**Wooden mechanical hand kit**

**Who it is for**
- Schools and families. A child of 8 or over builds a two-jaw gripper, then works it with the fingers of one hand and sees how a pull becomes a bite.
- The buyer is a school-supply wholesaler that places its order afresh each year, so quantities can move.

**What it must do**
- Shut when the fingers pull, and open by itself when they let go.
- Part its tips by at least 120 mm, and meet along the jaws when shut.
- Hold 50 g, up to 30 mm across, for a working pull of 20 N beyond what the hand needs to move itself.
- Look like an animal without print or paint.

**The hand that works it**
- Fingers side by side: 38 mm wide, 20 mm thick.
- From palm to fingers at the start of the pull: 55 mm at most.
- Finger travel: 22 mm at most.

**Size and mass**
- Packed flat: within 180 x 100 x 10 mm.
- Built: at most 200 mm long and 30 mm deep at any point of the stroke.
- At most 25 g.

**Strength and life**
- Survives an adult's pull of 100 N.
- 5,000 strokes in a classroom, in dry or damp air, and still shuts fully.

**Building it**
- Bare hands only: no tools, glue or screws.
- No push above 50 N.

**Standard**
- Toy safety to EN 71-1.

**Making it**
- 20,000 kits a year.
- The maker is a workshop for flat wooden kits.
- No dies or moulds made for this product, since next year's order isn't certain.
- No labour for assembly; the shop only cuts, checks and packs.

---

## What the hand and the load ask

The working pull of 20 N gives each jaw 10 N. An adult's 100 N gives each jaw 50 N, and that sizes the wood. Travel is short, at most 22 mm, yet the tips must part by 120 mm. So the main question is how to turn a short pull into a wide swing.

## From a short pull to a wide bite

| Option | Sized at the brief's limits | Verdict |
|---|---|---|
| Tongs with one crossing pivot | 38 mm of handle for the fingers leaves 162 mm in front of the pivot. For a 120 mm gap the outer finger then moves 120 × 38 / 162 = 28 mm | Over the 22 mm travel |
| Rack on a slider, toothed sectors on the jaws | A module 2 tooth, 4.5 mm high and 4 mm thick at the root, takes 50 N: 6 × 50 × 4.5 / (2 × 4²) = 42 MPa, partly across the grain | Weak in thin wood; coarser teeth leave only two or three on a 62° sector |
| Slider with two links | The link's smallest section, 2 × 3.5 × 2 mm, takes 52 N: 3.7 MPa | Chosen |

The jaw pivots stand 63 mm apart. Each jaw has a drive pin 20 mm from its pivot, and a 37.2 mm link joins that pin to the slider. The slider pins sit 11.5 mm off the centre line, which is 31.5 − 20. With the jaws shut, each link therefore lies along the pull and square to its crank, so the lever is longest where the grip is needed.

The jaws swing 62° for 19.2 mm of travel. A 25 mm crank with the same link would need 24.5 mm, over the limit. A 15 mm crank would cut the tip force by a quarter. With 20 mm, the tip, 64.6 mm ahead of the pivot, gets 10 × 20 / 64.6 = 3.1 N.

## Three layers, with the slider inside the frame

The jaws lie in front of the frame and the links behind it. The drive pins pass through curved slots in the frame. The slider runs in a window in the frame's own plane, so it adds no layer.

The slider has 0.5 mm of play across the window. A rounded plate in front of and behind each rail overlaps it by about 5.5 mm. A stepped key sets these plates 0.2 to 0.3 mm further apart than the slider is thick, whatever sheet of the grade is used.

The window's front end stops the opening stroke, and the meeting teeth stop the closing stroke. The slots run 2.5° past both ends of the swing, so they never stop a jaw first. With the jaws shut, 2.8 mm stay free behind the slider. Play, tilt, flex and wear should take about 1.9 mm of it, an estimate still to be tested.

## Six pivots without metal

Screws need tools. Round dowels need glue or caps, and a second stock. Instead, each pin is two flat Ts, crossed at right angles and pushed together from both faces. The corners of the cross measure about 9.76 mm and turn in 10 mm holes.

Two prongs on the front half snap 0.5 mm barbs behind the rear half, and a fingernail can spread them again. All six front halves are alike. Four short rear halves hold two layers, and two long ones hold three at the drive pins. The price is depth: the springs need length, so the pin ends stand up to 15.9 mm behind the frame's rear face.

## Opening again

A bought rubber band joins each rail to its jaw. It is 60 mm long laid flat, and spans 75 mm open and 94 mm shut. Both hooks point away from the band's pull, so it stays at their roots. Its lever about the pivot falls from 26 mm open to 8 mm shut, so the return is weakest just when the jaws must start to open.

## One sheet for everything

Crossed plies hold the narrow rims round the holes, where solid wood would split along its grain. At 2 mm the kit has about 33 cm³ of wood; at 0.6 g/cm³ that is 20 g. A 3 mm sheet would bring it to 30 g, over the limit.

Dies are ruled out. A router leaves round inside corners, and the pins and keys need square slots 2.05 mm wide. A laser cuts these, and a changed order needs only a new program. It asks for flat pieces with square edges, and for kerf allowance. Sheets are gauged into grades 0.05 mm wide, and the slots, shoulders and grips follow the grade.

| Piece | Count | Material | Process |
|---|---|---|---|
| Frame | 1 | plywood | laser cut |
| Slider | 1 | plywood | laser cut, face grain across the pull |
| Upper and lower jaw | 1 each | plywood | laser cut |
| Link | 2 | plywood | laser cut |
| Front and rear guide plates | 2 each | plywood | laser cut |
| Guide key | 2 | plywood | laser cut, grain along the tongue |
| Front pin half | 6 | plywood | laser cut, grain along the legs |
| Short and long rear pin halves | 4 and 2 | plywood | laser cut, grain along the shank |
| Rubber band, 60 x 1.4 x 1.4 mm | 2 | natural rubber | bought |

The 24 wooden pieces stay in two sheets of 160 x 90 mm on small bridges, with the slider cut from the frame's window. This layout isn't in the model yet.

## Building and repair

1. Slip the rear plates over the keys, and press the keys into the rails from behind.
2. Turn the frame face up, lay in the slider, and press the front plates down to the keys' shoulders.
3. Drop front pin halves into the slider and jaws, and set the jaws on the frame.
4. Hold the loose pieces in, turn the work over, and snap the rear halves onto the pivot pins.
5. Lay the links over the standing legs, and snap on the other rear halves.
6. Hook on the bands.

A band changes without taking anything apart. A link comes off once its pins are parted, and a jaw once its band is off too. There are no cables or hoses.

## Where 100 N goes

- **Slider's rear bar,** 8.5 mm deep at mid-span, taken as an evenly loaded beam: 100 × 42.5 / 8 = 531 N·mm, over 24.1 mm³, gives 22 MPa.
- **Palm bar,** 13.5 mm deep: 100 × 59 / 8 = 738 N·mm, over 60.8 mm³, gives 12 MPa.
- **Wood in front of each slider pin,** 2.5 mm: 50 / (2 × 2.5 × 2) = 5 MPa in shear. This is the thinnest loaded rim.
- **Rails:** 50 N each in compression, and only 2 mm thick, so they may bow. Their buckling load, which depends on the way the frame's grain runs, is to be worked out before release, and the rails stiffened unless it is well above 50 N.
- **Pivot pins:** a hard bite 12 mm ahead of the pivot takes 50 × 20 / 12 = 83 N, and loads the pin with √(50² + 83²) = 97 N. A bite further back, on the smooth edge behind the teeth, can double that.
- **Drive pins:** an estimated 25 N prises the halves apart, against 44 N held by the barbs.

## Check against the brief

| Target | Verdict |
|---|---|
| Tips part 120 mm | Met: 138 mm where the toothed edges end |
| Jaws meet when shut | Met: 11 teeth a side mesh |
| 50 g, 30 mm across, at 20 N | To be tested. Held tips down at 14° a jaw, each presses with 10 × 19.5 / (59.3 + 0.35 × 31.5) = 2.8 N. That holds 2 × 2.8 × (0.35 cos 14° − sin 14°) = 0.55 N against 0.49 N, so friction must reach about 0.35. Smooth things may slip; to hold them too, the mouths must be reshaped to meet them more squarely |
| Opens by itself | To be tested, from fully shut |
| Animal look | Met: crocodile heads, cut through |
| Fingers 38 x 20 mm | Met: opening 42.5 x 33 mm |
| Reach 55 mm | Met: 48 mm at the outer fingers |
| Travel 22 mm | Met: 19.2 mm, plus play and flex; the window stops the slider at 78.5 − 56.5 = 22 mm |
| Packed 180 x 100 x 10 mm | Not shown yet: two 160 x 90 mm sheets and the bands would fit, but the pieces have first to be laid out on them |
| Length 200 mm, depth 30 mm | Met: 173 mm at most, with each jaw about 25° open; 23.5 mm deep |
| 25 g | Met by estimate: about 20 g |
| 100 N pull | To be tested, slider rims and rails first |
| 5,000 strokes, dry or damp | To be tested |
| Bare hands, 50 N push | No tools, glue or screws: met. Push to be tested: estimated 16 N a pin at a friction of 0.6, and 41 N at 1.4. The push for the keys' press fits, up to 0.09 mm tight, must be worked out too, and the fits eased if it passes 50 N |
| EN 71-1 | Missed. Teeth, slots and the gaps at both ends of the slider can pinch, and a finger through a jaw's cheek hole is sheared against the frame's edge as the jaw shuts. Before release, the cheek holes must be closed, and the slots, those gaps and the jaws near their pivots, where the bite is hardest, must each leave room for a child's finger or keep it out, and then be tested |
| 20,000 a year, no dies or moulds, no assembly labour | No dies, moulds or assembly labour: met. Output to be tested: about 4.3 m of cut a kit makes 86 km a year |

Room for a child's finger, taken as 12 mm, can't be had by changing one size. Behind the shut slider, it would put the outer fingers 48 + 12 − 2.8 = 57 mm from the palm, over the 55 mm allowed. Ahead of the slider, a gap of 19.2 mm closes as the jaws open, and room there would move the window's front end 12 mm forward, into the drive pins' slots. Between the jaws, it would take 6 mm off each and leave 0.5 mm of wood at the drive pin's hole. The slots can't simply be covered, since jaws and links run 0.05 mm from the frame. Palm bar, linkage and the rear of the jaws have to be laid out afresh, together.

One more weakness comes with thin layers and loose pins. Pushed opposite ways by hand, the shut jaws may stray about 2.4 mm at the tips, enough to force the last two teeth past each other. A tighter fit would hold them better, but could bind in damp air. Before the first order is cut, hands kept in damp air must show how much play the pins can spare. The model still has this loose fit, and it still has the cheek holes, the slots, the gaps at both ends of the slider and the jaws near their pivots that can pinch a child's finger.

design.py (build123d, millimetres) builds the pieces and their assembly, and ends with product, the parts list, where each made piece names the folder of its shop programs. Its other words: bodies: what moves as one, the first standing still; joins: how the copies of a body hold; joints: a tree, each at 0 in the pose drawn; stops: copies that meet at the end of a range; loops: pins that close a linkage; springs: their two ends; order: each copy with the way it comes from, and how far; show: about six seconds of the product at work; stands: false if it is held, hung or bolted down; in_place: wound, tied or threaded where it sits; carries: the load of its use; yearly: how many are made in a year; spec: the ratings, loads, sizes and flows of such a product; tools: tool points with their payload.

FILE: design.py
"""Wooden mechanical hand: a plywood gripper kit that goes together without glue or screws.

The fingers pull a slider toward the palm bar. Two links behind the frame swing the
crocodile jaws shut, and two rubber bands open them again.
"""

from math import atan2, cos, degrees, hypot, radians, sin, sqrt

from build123d import *


# The plan: x runs toward the jaws from the line of their pivots, y across the frame,
# z out of the front face. In the product the plan stands upright and faces -y.

# Sheet and fits. The sanded sheets are gauged and sorted into grades, and each kit is cut from one grade:
# SHEET is set to the grade's lower limit, and every slot, shoulder and grip follows it.
SHEET = 2
GRADE = 0.05  # a sheet is at most so much thicker than SHEET
SLIP_SLOT = SHEET + GRADE  # takes any sheet of the grade without force
PRESS = 0.08  # interference between cut edges, which holds whatever the sheet's thickness
PINCH = 0.04  # interference across a sheet
LAYER_GAP = 0.05  # between pinned layers and under the pins' heads
LEAD_IN = 0.4  # chamfer on corners that enter a slot or hole
HOLE_D = 10
CORNER_R = 5

# Linkage
PIVOT_Y = 31.5
CRANK = 20  # from a jaw's pivot to its drive pin
JAW_OPEN = 62  # degrees from shut
SLIDER_PIN_X = -18
SLIDER_PIN_Y = 11.5
DRIVE_X = CRANK * sin(radians(JAW_OPEN))
DRIVE_Y = PIVOT_Y - CRANK * cos(radians(JAW_OPEN))
LINK_L = hypot(DRIVE_X - SLIDER_PIN_X, DRIVE_Y - SLIDER_PIN_Y)
LINK_ANGLE = degrees(atan2(DRIVE_Y - SLIDER_PIN_Y, DRIVE_X - SLIDER_PIN_X))
STROKE = SLIDER_PIN_X + sqrt(LINK_L**2 - (PIVOT_Y - CRANK - SLIDER_PIN_Y) ** 2)

# Frame
FRAME_L = 129
FRAME_W = 84
NOSE_X = 26.5
NOSE_W = 74
PALM_X = NOSE_X - FRAME_L
WINDOW_L = 78.5
WINDOW_W = 59
WINDOW_FRONT = -10.5
SLOT_OVERRUN = 2.5  # degrees past each end of the jaw's swing
NOTCH_END = -64.5  # where the band lies
NOTCH_L = 9.5
NOTCH_W = 2
NOTCH_MOUTH = 2.5
HOOK_W = 2.5  # the fingers that hold the bands, on frame and jaws
HOOK_R = 1

# Slider
SLIDER_L = 56.5  # leaves 2.8 behind it with the jaws shut; play, tilt, flex and wear of the pins take 1.9
SLIDER_PLAY = 0.5  # across the window
SLIDER_W = WINDOW_W - SLIDER_PLAY
PIN_BAR = 2 * (WINDOW_FRONT - SLIDER_PIN_X)
OPENING_L = 33
OPENING_W = 42.5
OPENING_R = 50  # the curved edge that the fingers pull on

# Guide plates and their keys
GUIDE_L = 39
GUIDE_W = 14.5
GUIDE_R = 3
GUIDE_PLAY = 0.3  # of the slider between front and rear plates
KEY_X = -41.5
KEY_Y = 34.5
KEY_OFFSET = 3.5  # from a plate's middle to its slot
TONGUE_L = 15.5
TONGUE_PROUD = 3
TONGUE_R = 2
KEY_L = 19.5  # in the rear plate and the rail; the front plate seats on its shoulders
KEY_SHOULDERS = 2 * SHEET + GUIDE_PLAY  # from its head
KEY_HEAD = (23.5, 3)  # draws the rear plate flat onto the rail, which stops the key
KEY_HEAD_R = 1

# Jaw, as it lies when shut, from its pivot
MOUTH = -PIVOT_Y
CROWN = 11.5
HEEL_X = -9.5
HEEL_TAPER = (14.5, 4.5)
HEEL_R = 2
CHEEK = (19, -CRANK / 2)
CHEEK_D = 20
HOOK_ROOT = 28.5
HOOK_TIP = 33
FOREHEAD_Y = 6.5
FOREHEAD = [((38.5, FOREHEAD_Y), 1.5), ((41, 0.5), 2.5), ((48, -1), 5)]  # corners and their radii
SNOUT = [(49, -8.5), (55.5, -18), (70.5, MOUTH)]  # a hollow arc, out to the corner that the tip rounds off
SNOUT_BLEND = 5
TIP_R = 3
EYE_SLANT = -50
OVALS = {  # centre, half axes, slant
    "eye": ((41.5, -8.5), 3.5, 1.5, EYE_SLANT),
    "brow": ((45, -4.5), 2.5, 1, EYE_SLANT),
    "nostril": ((54, -26), 3, 2, 0),
}
TEETH = 11
TEETH_START = 12
TOOTH_PITCH = 4.3
TOOTH_H = 2
TOOTH_R = 0.5
TEETH_END = TEETH_START + TEETH * TOOTH_PITCH

# Link, behind the frame
LINK_WAIST = 10
DRIVE_EYE_D = 20
SLIDER_EYE_D = 17

# Cross pins: two slotted Ts, pushed together from both faces until the barbs of the front half
# catch behind the rear half. All six have the same front half. Depths are taken from under its head.
SHANK_W = 9.55  # its corners run in the hole with 0.25 of play
SHANK_L = 3 * SHEET + 0.25  # of the front half
HEAD_L = 14.5
HEAD_H = 3.5  # of the front half
HEAD_ARCH = 2
HEAD_R = 0.5
SHORT_GRIP = 2 * SHEET + 0.3  # between the heads, with end play
LONG_GRIP = 3 * SHEET + 0.35  # between the heads, with end play
PIN_WEB = 1.5  # the front half is slotted from here on
CATCH = 14.5  # the depth at which the barbs catch
CATCH_PLAY = 0.3  # the halves close so much further before their slots bottom
PRONG_ROOT = 2  # each leg narrows to a prong behind the layers; it springs aside with 8 N, at 0.6% of strain
PRONG_TIP = 1.3
PRONG_SHOULDER = 1.7  # slopes at 45 degrees from prong to shank, and leads the pin into its holes
BARB = 0.5  # the two hold 44 N; the full pull prises a drive pin with 25 N at most
BARB_LAND = 0.5
BARB_L = 3  # with its ramp of 15 degrees, which a thumb pushes home with about 16 N
BARB_MOUTH = SHEET + 0.3  # between the tips
REAR_HEAD_H = 2.5
REAR_HEAD_R = 1
REAR_HALF_L = CATCH + BARB_L + 0.5  # its flat back takes the thumb, and stands proud of the barbs
REAR_BACK_W = 9
BARB_NOTCH = SHEET + 1  # in that back; a fingernail spreads the barbs to part the pin
# Each pin is free to turn; the way its front head lies, upper and lower
PIVOT_PIN_TURNS = (59, -27)
DRIVE_PIN_TURNS = (29, -32)
SLIDER_PIN_TURNS = (11, 0)

# Layers: the height of each one's back face
JAW_Z = SHEET + LAYER_GAP
LINK_Z = -SHEET - LAYER_GAP
SLIDER_Z = LAYER_GAP
REAR_GUIDE_Z = -SHEET
FRONT_GUIDE_Z = REAR_GUIDE_Z + KEY_SHOULDERS
CENTRE_HEIGHT = 75.5  # of the centre line, with the lower jaw's tip at the floor
PLAN = Location((0, 0, CENTRE_HEIGHT), (90, 0, 0))
SIDES = (1, -1)  # upper, lower


def on_jaw(x, y):
    """Where a point of the upper jaw lies in the plan, with the jaw open."""
    return Vector(0, PIVOT_Y) + Vector(x, y).rotate(Axis.Z, JAW_OPEN)


# Rubber band, stretched from the root of the frame's hook to the root of the jaw's
BAND_FREE = 60  # laid flat; it spans 75 with the jaws open and 94 with them shut
BAND = 1.3  # square, as stretched
BAND_ON_RAIL = 15  # the rear strand lies on the rail so far
BAND_ON_JAW = 6  # the front strand lies on the jaw so far
BAND_FRAME = Vector(NOTCH_END - BAND / 2, FRAME_W / 2 - HOOK_W - BAND / 2)
BAND_JAW = on_jaw(HOOK_ROOT + BAND / 2, CROWN - HOOK_W - BAND / 2)
BAND_SPAN = (BAND_JAW - BAND_FRAME).length
BAND_ANGLE = degrees(atan2(BAND_JAW.Y - BAND_FRAME.Y, BAND_JAW.X - BAND_FRAME.X))


def both_sides(x, y):
    return [(x, side * y) for side in SIDES]


def corners(sketch, *points):
    """The sketch's corners at these points."""
    return [sketch.vertices().sort_by_distance(Vector(point))[0] for point in points]


def make_frame():
    edge = FRAME_W / 2
    mouth = NOTCH_END - NOTCH_L
    with BuildPart() as frame:
        with BuildSketch() as outline:
            Rectangle(-PALM_X, FRAME_W, align=(Align.MAX, Align.CENTER))
            fillet(corners(outline, *both_sides(PALM_X, edge)), CORNER_R)
            # The rails end in a round about each pivot, under the jaws
            with Locations(*both_sides(0, PIVOT_Y)):
                Circle(edge - PIVOT_Y)
            RectangleRounded(2 * NOSE_X, NOSE_W, CORNER_R)
            # L-shaped notches for the bands
            with Locations(*both_sides(mouth, edge - HOOK_W - NOTCH_W / 2)):
                Rectangle(NOTCH_L, NOTCH_W, align=(Align.MIN, Align.CENTER), mode=Mode.SUBTRACT)
            with Locations(*both_sides(mouth, edge)):
                Rectangle(NOTCH_MOUTH, 2 * HOOK_W, align=(Align.MIN, Align.CENTER), mode=Mode.SUBTRACT)
            hook_tip = mouth + NOTCH_MOUTH
            fillet(corners(outline, *both_sides(hook_tip, edge), *both_sides(hook_tip, edge - HOOK_W)), HOOK_R)
        extrude(amount=SHEET)
        with BuildSketch():
            with Locations((WINDOW_FRONT - WINDOW_L / 2, 0)):
                RectangleRounded(WINDOW_L, WINDOW_W, CORNER_R)
            with Locations(*both_sides(0, PIVOT_Y)):
                Circle(HOLE_D / 2)
            # Each key is gripped by its ends, so that its tongue passes uncrushed
            with Locations(*both_sides(KEY_X, KEY_Y)):
                Rectangle(KEY_L - PRESS, SLIP_SLOT)
            # Curved slots, in which the drive pins swing about the pivots
            for side in SIDES:
                with BuildLine(mode=Mode.PRIVATE) as path:
                    CenterArc((0, side * PIVOT_Y), CRANK, -side * (90 + SLOT_OVERRUN), side * (JAW_OPEN + 2 * SLOT_OVERRUN))
                SlotArc(path.edge(), HOLE_D)
        extrude(amount=SHEET, mode=Mode.SUBTRACT)
    return frame.part


def make_slider():
    """The origin lies between its pin holes."""
    front, back, half = -PIN_BAR / 2, -PIN_BAR / 2 - OPENING_L, OPENING_W / 2
    bow_end = back + OPENING_R - sqrt(OPENING_R**2 - half**2)
    with BuildPart() as slider:
        with BuildSketch():
            with Locations(((PIN_BAR - SLIDER_L) / 2, 0)):
                RectangleRounded(SLIDER_L, SLIDER_W, CORNER_R)
        extrude(amount=SHEET)
        with BuildSketch() as openings:
            with BuildLine():
                Polyline((bow_end, -half), (front, -half), (front, half), (bow_end, half))
                ThreePointArc((bow_end, half), (back, 0), (bow_end, -half))
            make_face()
            fillet(openings.vertices(), CORNER_R)
            with Locations(*both_sides(0, SLIDER_PIN_Y)):
                Circle(HOLE_D / 2)
        extrude(amount=SHEET, mode=Mode.SUBTRACT)
    return slider.part


def jaw_sketch(side):
    """A crocodile's head. The two jaws share one zigzag, so each tooth enters a gap of the other."""
    taper_l, taper_w = HEEL_TAPER
    heel = [(HEEL_X + taper_l, CROWN), (HEEL_X, CROWN - taper_w), (HEEL_X, MOUTH + taper_w), (HEEL_X + taper_l, MOUTH)]
    hook = [(HOOK_ROOT, FOREHEAD_Y), (HOOK_ROOT, CROWN - HOOK_W), (HOOK_TIP, CROWN - HOOK_W), (HOOK_TIP, CROWN)]
    zigzag = [(TEETH_START + (k + 0.5) * TOOTH_PITCH / 2, MOUTH - side * (-1) ** k * TOOTH_H / 2) for k in range(2 * TEETH)]
    with BuildSketch() as head:
        with BuildLine():
            Polyline(SNOUT[0], *(point for point, _ in reversed(FOREHEAD)), *hook, *heel, (TEETH_START, MOUTH), *zigzag, (TEETH_END, MOUTH), SNOUT[-1])
            ThreePointArc(*reversed(SNOUT))
        make_face()
        fillet(corners(head, *heel), HEEL_R)
        fillet(corners(head, *hook[2:]), HOOK_R)
        fillet(corners(head, *zigzag), TOOTH_R)
        fillet(corners(head, SNOUT[0]), SNOUT_BLEND)
        fillet(corners(head, SNOUT[-1]), TIP_R)
        for point, radius in FOREHEAD:
            fillet(corners(head, point), radius)
        with Locations((0, 0), (0, -CRANK)):
            Circle(HOLE_D / 2, mode=Mode.SUBTRACT)
        with Locations(CHEEK):
            Circle(CHEEK_D / 2, mode=Mode.SUBTRACT)
        for centre, long, short, slant in OVALS.values():
            with Locations(centre):
                Ellipse(long, short, rotation=slant, mode=Mode.SUBTRACT)
    return head.sketch


def make_upper_jaw():
    with BuildPart() as jaw:
        extrude(jaw_sketch(1), amount=SHEET, dir=(0, 0, 1))
    return jaw.part


def make_lower_jaw():
    with BuildPart() as jaw:
        extrude(jaw_sketch(-1), amount=SHEET, dir=(0, 0, 1))
        mirror(about=Plane.XZ, mode=Mode.REPLACE)
    return jaw.part


def make_link():
    """The origin lies in its slider eye. The narrow waist passes the pivot pin's rear head."""
    with BuildPart() as link:
        with BuildSketch():
            Rectangle(LINK_L, LINK_WAIST, align=(Align.MIN, Align.CENTER))
            Circle(SLIDER_EYE_D / 2)
            with Locations((LINK_L, 0)):
                Circle(DRIVE_EYE_D / 2)
        extrude(amount=SHEET)
        with Locations((0, 0), (LINK_L, 0)):
            Hole(HOLE_D / 2)
    return link.part


def guide_plate_sketch(slot_l, slot_w):
    """The origin lies in its slot; the wide side overlaps the slider."""
    with BuildSketch() as plate:
        with Locations((0, -KEY_OFFSET)):
            RectangleRounded(GUIDE_L, GUIDE_W, GUIDE_R)
        Rectangle(slot_l, slot_w, mode=Mode.SUBTRACT)
    return plate.sketch


def make_guide_plate():
    """In front: pressed onto the key's tongue, down to its shoulders."""
    with BuildPart() as plate:
        extrude(guide_plate_sketch(TONGUE_L - PRESS, SHEET - PINCH), amount=SHEET)
    return plate.part


def make_rear_guide_plate():
    """Slipped over the key, and shut in between its head and the rail"""
    with BuildPart() as plate:
        extrude(guide_plate_sketch(KEY_L + PRESS, SLIP_SLOT), amount=SHEET)
    return plate.part


def make_guide_key():
    """A stepped T, pushed in from behind. The origin lies under its head."""
    with BuildPart() as key:
        with BuildSketch() as outline:
            Rectangle(KEY_L, KEY_SHOULDERS, align=(Align.CENTER, Align.MIN))
            chamfer(outline.vertices().group_by(Axis.Y)[-1], LEAD_IN)
            Rectangle(TONGUE_L, KEY_SHOULDERS + SHEET + TONGUE_PROUD, align=(Align.CENTER, Align.MIN))
            fillet(outline.vertices().group_by(Axis.Y)[-1], TONGUE_R)
            Rectangle(*KEY_HEAD, align=(Align.CENTER, Align.MAX))
            fillet(outline.vertices().group_by(Axis.Y)[0], KEY_HEAD_R)
        extrude(amount=SHEET / 2, both=True)
    return key.part


def make_front_pin_half():
    """A T with an arched head and two barbed legs. The origin lies under its head."""
    end, shank, slot, barb = HEAD_L / 2, SHANK_W / 2, SLIP_SLOT / 2, SHEET / 2 - BARB
    head_end = (end, HEAD_H - HEAD_ARCH)
    prong_root = (slot + PRONG_ROOT, -SHANK_L - PRONG_SHOULDER)
    prong_end = (slot + PRONG_TIP, -CATCH - BARB_L)
    outside = [head_end, (end, 0), (shank, 0), (shank, -SHANK_L), prong_root, (slot + PRONG_TIP, -CATCH), prong_end]
    inside = [(BARB_MOUTH / 2, -CATCH - BARB_L), (barb, -CATCH - BARB_LAND), (barb, -CATCH), (slot, -CATCH), (slot, -PIN_WEB), (0, -PIN_WEB)]
    with BuildPart() as half:
        with BuildSketch() as outline:
            with BuildLine():
                TangentArc((0, HEAD_H), head_end, tangent=(1, 0))
                Polyline(*outside, *inside, (0, HEAD_H))
            make_face()
            fillet(corners(outline, head_end, prong_end), HEAD_R)
            fillet(corners(outline, prong_root), PRONG_ROOT)
            mirror(about=Plane.YZ)
        extrude(amount=SHEET / 2, both=True)
    return half.part


def rear_half_sketch(grip):
    """A T with a flat, notched back. The origin lies between the tips of its legs, which reach to the front half's head."""
    end, shank = HEAD_L / 2, SHANK_W / 2
    head_end, back_end = (end, grip + REAR_HEAD_H), (REAR_BACK_W / 2, REAR_HALF_L)
    with BuildSketch() as half:
        Polygon((0, 0), (shank, 0), (shank, grip), (end, grip), head_end, back_end, (0, REAR_HALF_L), align=None)
        fillet(corners(half, head_end, back_end), REAR_HEAD_R)
        mirror(about=Plane.YZ)
        Rectangle(SLIP_SLOT, PIN_WEB + CATCH_PLAY, align=(Align.CENTER, Align.MIN), mode=Mode.SUBTRACT)
        chamfer(half.vertices().group_by(Axis.Y)[0], LEAD_IN)
        with Locations((0, CATCH)):
            Rectangle(BARB_NOTCH, REAR_HALF_L - CATCH, align=(Align.CENTER, Align.MIN), mode=Mode.SUBTRACT)
    return half.sketch


def make_short_rear_pin_half():
    """For two layers: the pivots and the slider pins. Its head is"""
    with BuildPart() as half:
        extrude(rear_half_sketch(SHORT_GRIP), amount=SHEET / 2, both=True)
    return half.part


def make_long_rear_pin_half():
    """For three layers: the drive pins. Its head is"""
    with BuildPart() as half:
        extrude(rear_half_sketch(LONG_GRIP), amount=SHEET / 2, both=True)
    return half.part


def make_rubber_band():
    """As fitted: z along its span, y through the layers; one strand in front and one behind."""
    near, far, half = BAND / 2, BAND_SPAN - BAND / 2, SHEET / 2
    loop = [(half, near), (JAW_Z + half, far - BAND_ON_JAW), (JAW_Z + half, far), (JAW_Z - half, far), (-half, BAND_ON_RAIL), (-half, near)]
    with BuildPart() as band:
        with BuildSketch(Plane.YZ):
            Polygon(*loop, align=None)
            offset(amount=BAND)
            Polygon(*loop, align=None, mode=Mode.SUBTRACT)
        extrude(amount=BAND / 2, both=True)
    return band.part


def flat(x, y, z, turn=0):
    """The place of a piece that lies in a layer."""
    return PLAN * Location((x, y, z), (0, 0, turn))


def upright(x, y, z, turn=0):
    """The place of a piece that stands across the layers, its y toward the front."""
    return flat(x, y, z, turn) * Rot(90, 0, 0)


def cross_pins(x, y, layer_z, turns):
    """Places of the upper and the lower pin, whose front heads lie on the layer at that height."""
    z = layer_z + SHEET + LAYER_GAP
    return [upright(x, side * y, z, turn) for side, turn in zip(SIDES, turns)]


def point(x, y, z):
    """A point of the plan, in the product."""
    return list(flat(x, y, z).position)


if __name__ == "__main__":
    guide_plate, rear_plate, guide_key, link = make_guide_plate(), make_rear_guide_plate(), make_guide_key(), make_link()
    front_half, short_half, long_half = make_front_pin_half(), make_short_rear_pin_half(), make_long_rear_pin_half()
    band = make_rubber_band()
    short_pins = cross_pins(0, PIVOT_Y, JAW_Z, PIVOT_PIN_TURNS) + cross_pins(SLIDER_PIN_X, SLIDER_PIN_Y, SLIDER_Z, SLIDER_PIN_TURNS)
    long_pins = cross_pins(DRIVE_X, DRIVE_Y, JAW_Z, DRIVE_PIN_TURNS)
    crossed = Rot(180, 90, 0)
    assembly = Compound(children=[
        flat(0, 0, 0) * make_frame(),  # Frame-1
        flat(SLIDER_PIN_X, 0, SLIDER_Z) * make_slider(),  # Slider-1
        flat(0, PIVOT_Y, JAW_Z, JAW_OPEN) * make_upper_jaw(),  # Upper jaw-1
        flat(0, -PIVOT_Y, JAW_Z, -JAW_OPEN) * make_lower_jaw(),  # Lower jaw-1
        *[flat(SLIDER_PIN_X, side * SLIDER_PIN_Y, LINK_Z, side * LINK_ANGLE) * link for side in SIDES],  # Link
        *[upright(KEY_X, side * KEY_Y, REAR_GUIDE_Z) * guide_key for side in SIDES],  # Guide key
        *[flat(KEY_X, side * KEY_Y, FRONT_GUIDE_Z, 90 - side * 90) * guide_plate for side in SIDES],  # Guide plate
        *[flat(KEY_X, side * KEY_Y, REAR_GUIDE_Z, 90 - side * 90) * rear_plate for side in SIDES],  # Rear guide plate
        *[place * front_half for place in short_pins + long_pins],  # Front pin half
        *[place * crossed * short_half for place in short_pins],  # Short rear pin half
        *[place * crossed * long_half for place in long_pins],  # Long rear pin half
        *[upright(BAND_FRAME.X, side * BAND_FRAME.Y, SHEET / 2, side * BAND_ANGLE + 90) * band for side in SIDES],  # Rubber band
    ])


def copies(name, *numbers):
    return [f"{name}-{n}" for n in numbers]


def built_aside(group, first, others, way):
    """Two steps: the others are slipped onto the first from the front, and then they all go in together."""
    steps = [{"put": [first]}, {"put": others, "from": FRONT, "travel": TRAVEL}]
    return [{"group": group, "steps": steps}, {"put": [f"@{group}"], "from": way, "travel": TRAVEL}]


FRONT, REAR = [0, -1, 0], [0, 1, 0]
NAMED_SIDES = list(zip((1, 2), ("upper", "lower"), SIDES))
PINS = [  # name, the body that it is in, its place in the plan, its halves
    *[(f"{name} pivot pin", "frame", (0, side * PIVOT_Y), [f"Front pin half-{n}", f"Short rear pin half-{n}"]) for n, name, side in NAMED_SIDES],
    *[(f"{name} slider pin", "slider", (SLIDER_PIN_X, side * SLIDER_PIN_Y), [f"Front pin half-{n + 2}", f"Short rear pin half-{n + 2}"]) for n, name, side in NAMED_SIDES],
    *[(f"{name} drive pin", f"{name} jaw", (DRIVE_X, side * DRIVE_Y), [f"Front pin half-{n + 4}", f"Long rear pin half-{n}"]) for n, name, side in NAMED_SIDES],
]
PULL = 20  # N in use, over and above what bands and friction take
FULL_PULL = 100  # N, of an adult's three fingers
JAW_TORQUE = PULL / 2 * CRANK  # N mm at each jaw, when shut
PAYLOAD_KG = 0.05
TRAVEL = 25  # that takes any piece clear of the stack
GRIP_POINT = on_jaw(TEETH_END, MOUTH)
PLY = {"material": "plywood", "finish": "plywood"}
PLY_ON_EDGE = {**PLY, "finish": "teak"}

product = {
    "name": "Wooden mechanical hand, a toy gripper kit",
    "yearly": 20000,
    "pieces": {
        "Frame": {"folder": "frame", **PLY},
        "Slider": {"folder": "slider", **PLY},
        "Upper jaw": {"folder": "upper_jaw", **PLY},
        "Lower jaw": {"folder": "lower_jaw", **PLY},
        "Link": {"folder": "link", **PLY},
        "Guide plate": {"folder": "guide_plate", **PLY},
        "Rear guide plate": {"folder": "rear_guide_plate", **PLY},
        "Guide key": {"folder": "guide_key", **PLY_ON_EDGE},
        "Front pin half": {"folder": "front_pin_half", **PLY_ON_EDGE},
        "Short rear pin half": {"folder": "short_rear_pin_half", **PLY_ON_EDGE},
        "Long rear pin half": {"folder": "long_rear_pin_half", **PLY_ON_EDGE},
        "Rubber band": {"bought": f"rubber band {BAND_FREE} x 1.4 x 1.4", "material": "rubber NR", "finish": "yellow rubber", "grams": 0.25},
    },
    # The bands stand with the frame, though each swings and stretches with its jaw
    "bodies": {
        "frame": ["Frame-1"],
        "slider": ["Slider-1"],
        "upper link": ["Link-1"],
        "lower link": ["Link-2"],
        "upper jaw": ["Upper jaw-1"],
        "lower jaw": ["Lower jaw-1"],
        **{name: halves for name, _, _, halves in PINS},
    },
    "joins": [
        *[[f"Guide key-{n}", other, "press"] for n in (1, 2) for other in ("Frame-1", f"Guide plate-{n}")],
        *[[*halves, "snap"] for *_, halves in PINS],
    ],
    "joints": [
        {"name": "pull", "type": "slide", "on": "frame", "moves": "slider", "at": point(SLIDER_PIN_X, 0, SHEET / 2), "axis": [-1, 0, 0], "range": [0, STROKE]},
        *[{"name": f"{name} jaw", "type": "hinge", "on": "frame", "moves": f"{name} jaw", "at": point(0, side * PIVOT_Y, SHEET), "axis": [0, side, 0], "range": [0, JAW_OPEN]} for _, name, side in NAMED_SIDES],
        *[{"name": f"{name} link", "type": "hinge", "on": "slider", "moves": f"{name} link", "at": point(SLIDER_PIN_X, side * SLIDER_PIN_Y, 0), "axis": [0, side, 0], "range": [0, LINK_ANGLE]} for _, name, side in NAMED_SIDES],
        # Each cross pin is captive between its heads, and turns all round in its holes
        *[{"name": name, "type": "hinge", "on": body, "moves": name, "at": point(*place, SHEET / 2), "axis": REAR} for name, body, place, _ in PINS],
    ],
    "loops": [{"between": [f"{name} link", f"{name} drive pin"], "at": point(DRIVE_X, side * DRIVE_Y, SHEET / 2), "axis": REAR} for _, name, side in NAMED_SIDES],
    # The play of the pins adds about 1 to the stroke, of the 2.8 that stay free behind the slider
    "stops": [
        {"joint": "pull", "at": 0, "between": ["Slider-1", "Frame-1"]},
        {"joint": "pull", "at": STROKE, "between": ["Upper jaw-1", "Lower jaw-1"]},
    ],
    # The hand is the only drive: there is no motor, cable or board. The bands open the jaws.
    "springs": [
        {"copy": f"Rubber band-{n}", "from": ["frame", point(BAND_FRAME.X, side * BAND_FRAME.Y, SHEET / 2)], "to": [f"{name} jaw", point(BAND_JAW.X, side * BAND_JAW.Y, JAW_Z + SHEET / 2)]}
        for n, name, side in NAMED_SIDES
    ],
    "tools": [{"on": "Upper jaw-1", "at": point(GRIP_POINT.X, GRIP_POINT.Y, JAW_Z + SHEET / 2), "payload_kg": PAYLOAD_KG}],
    "carries": [{"on": ["Upper jaw-1", "Lower jaw-1"], "newtons": PAYLOAD_KG * 9.81}],
    # The work is turned over twice. The front pin halves go in first, and their legs are the pilots of jaws and links.
    "order": [
        {"put": ["Frame-1"]},
        *[step for n, name, _ in NAMED_SIDES for step in built_aside(f"{name} guide", f"Guide key-{n}", [f"Rear guide plate-{n}"], REAR)],
        {"put": ["Slider-1"], "from": FRONT, "travel": TRAVEL},
        {"put": copies("Guide plate", 1, 2), "from": FRONT, "travel": TRAVEL},
        {"put": copies("Front pin half", 3, 4), "from": FRONT, "travel": TRAVEL},
        *[step for n, name, _ in NAMED_SIDES for step in built_aside(f"{name} jaw with pins", f"{name.capitalize()} jaw-1", copies("Front pin half", n, n + 4), FRONT)],
        {"put": copies("Short rear pin half", 1, 2), "from": REAR, "travel": TRAVEL},
        {"put": copies("Link", 1, 2), "from": REAR, "travel": TRAVEL},
        {"put": copies("Short rear pin half", 3, 4), "from": REAR, "travel": TRAVEL},
        {"put": copies("Long rear pin half", 1, 2), "from": REAR, "travel": TRAVEL},
        {"put": copies("Rubber band", 1, 2), "in_place": "opened"},  # closed loops, stretched over their hooks
    ],
    "show": [
        {"move": {"pull": STROKE}, "seconds": 1.5},
        {"move": {"pull": 0}, "seconds": 1},
        {"move": {"pull": STROKE}, "seconds": 1.5},
        {"move": {"pull": STROKE}, "seconds": 1},
        {"move": {"pull": 0}, "seconds": 1},
    ],
    "stands": False,  # it is held in the hand
    "spec": {
        "grams": 20,
        "size": [160, None, None],
        "use": "toy",
        "work": [{"drive": "pull", "by": "finger", "out": f"{name} jaw", "travel": JAW_OPEN, "newtons": JAW_TORQUE} for _, name, _ in NAMED_SIDES],
        "loads": [{"joint": "pull", "newtons": FULL_PULL}],
    },
}
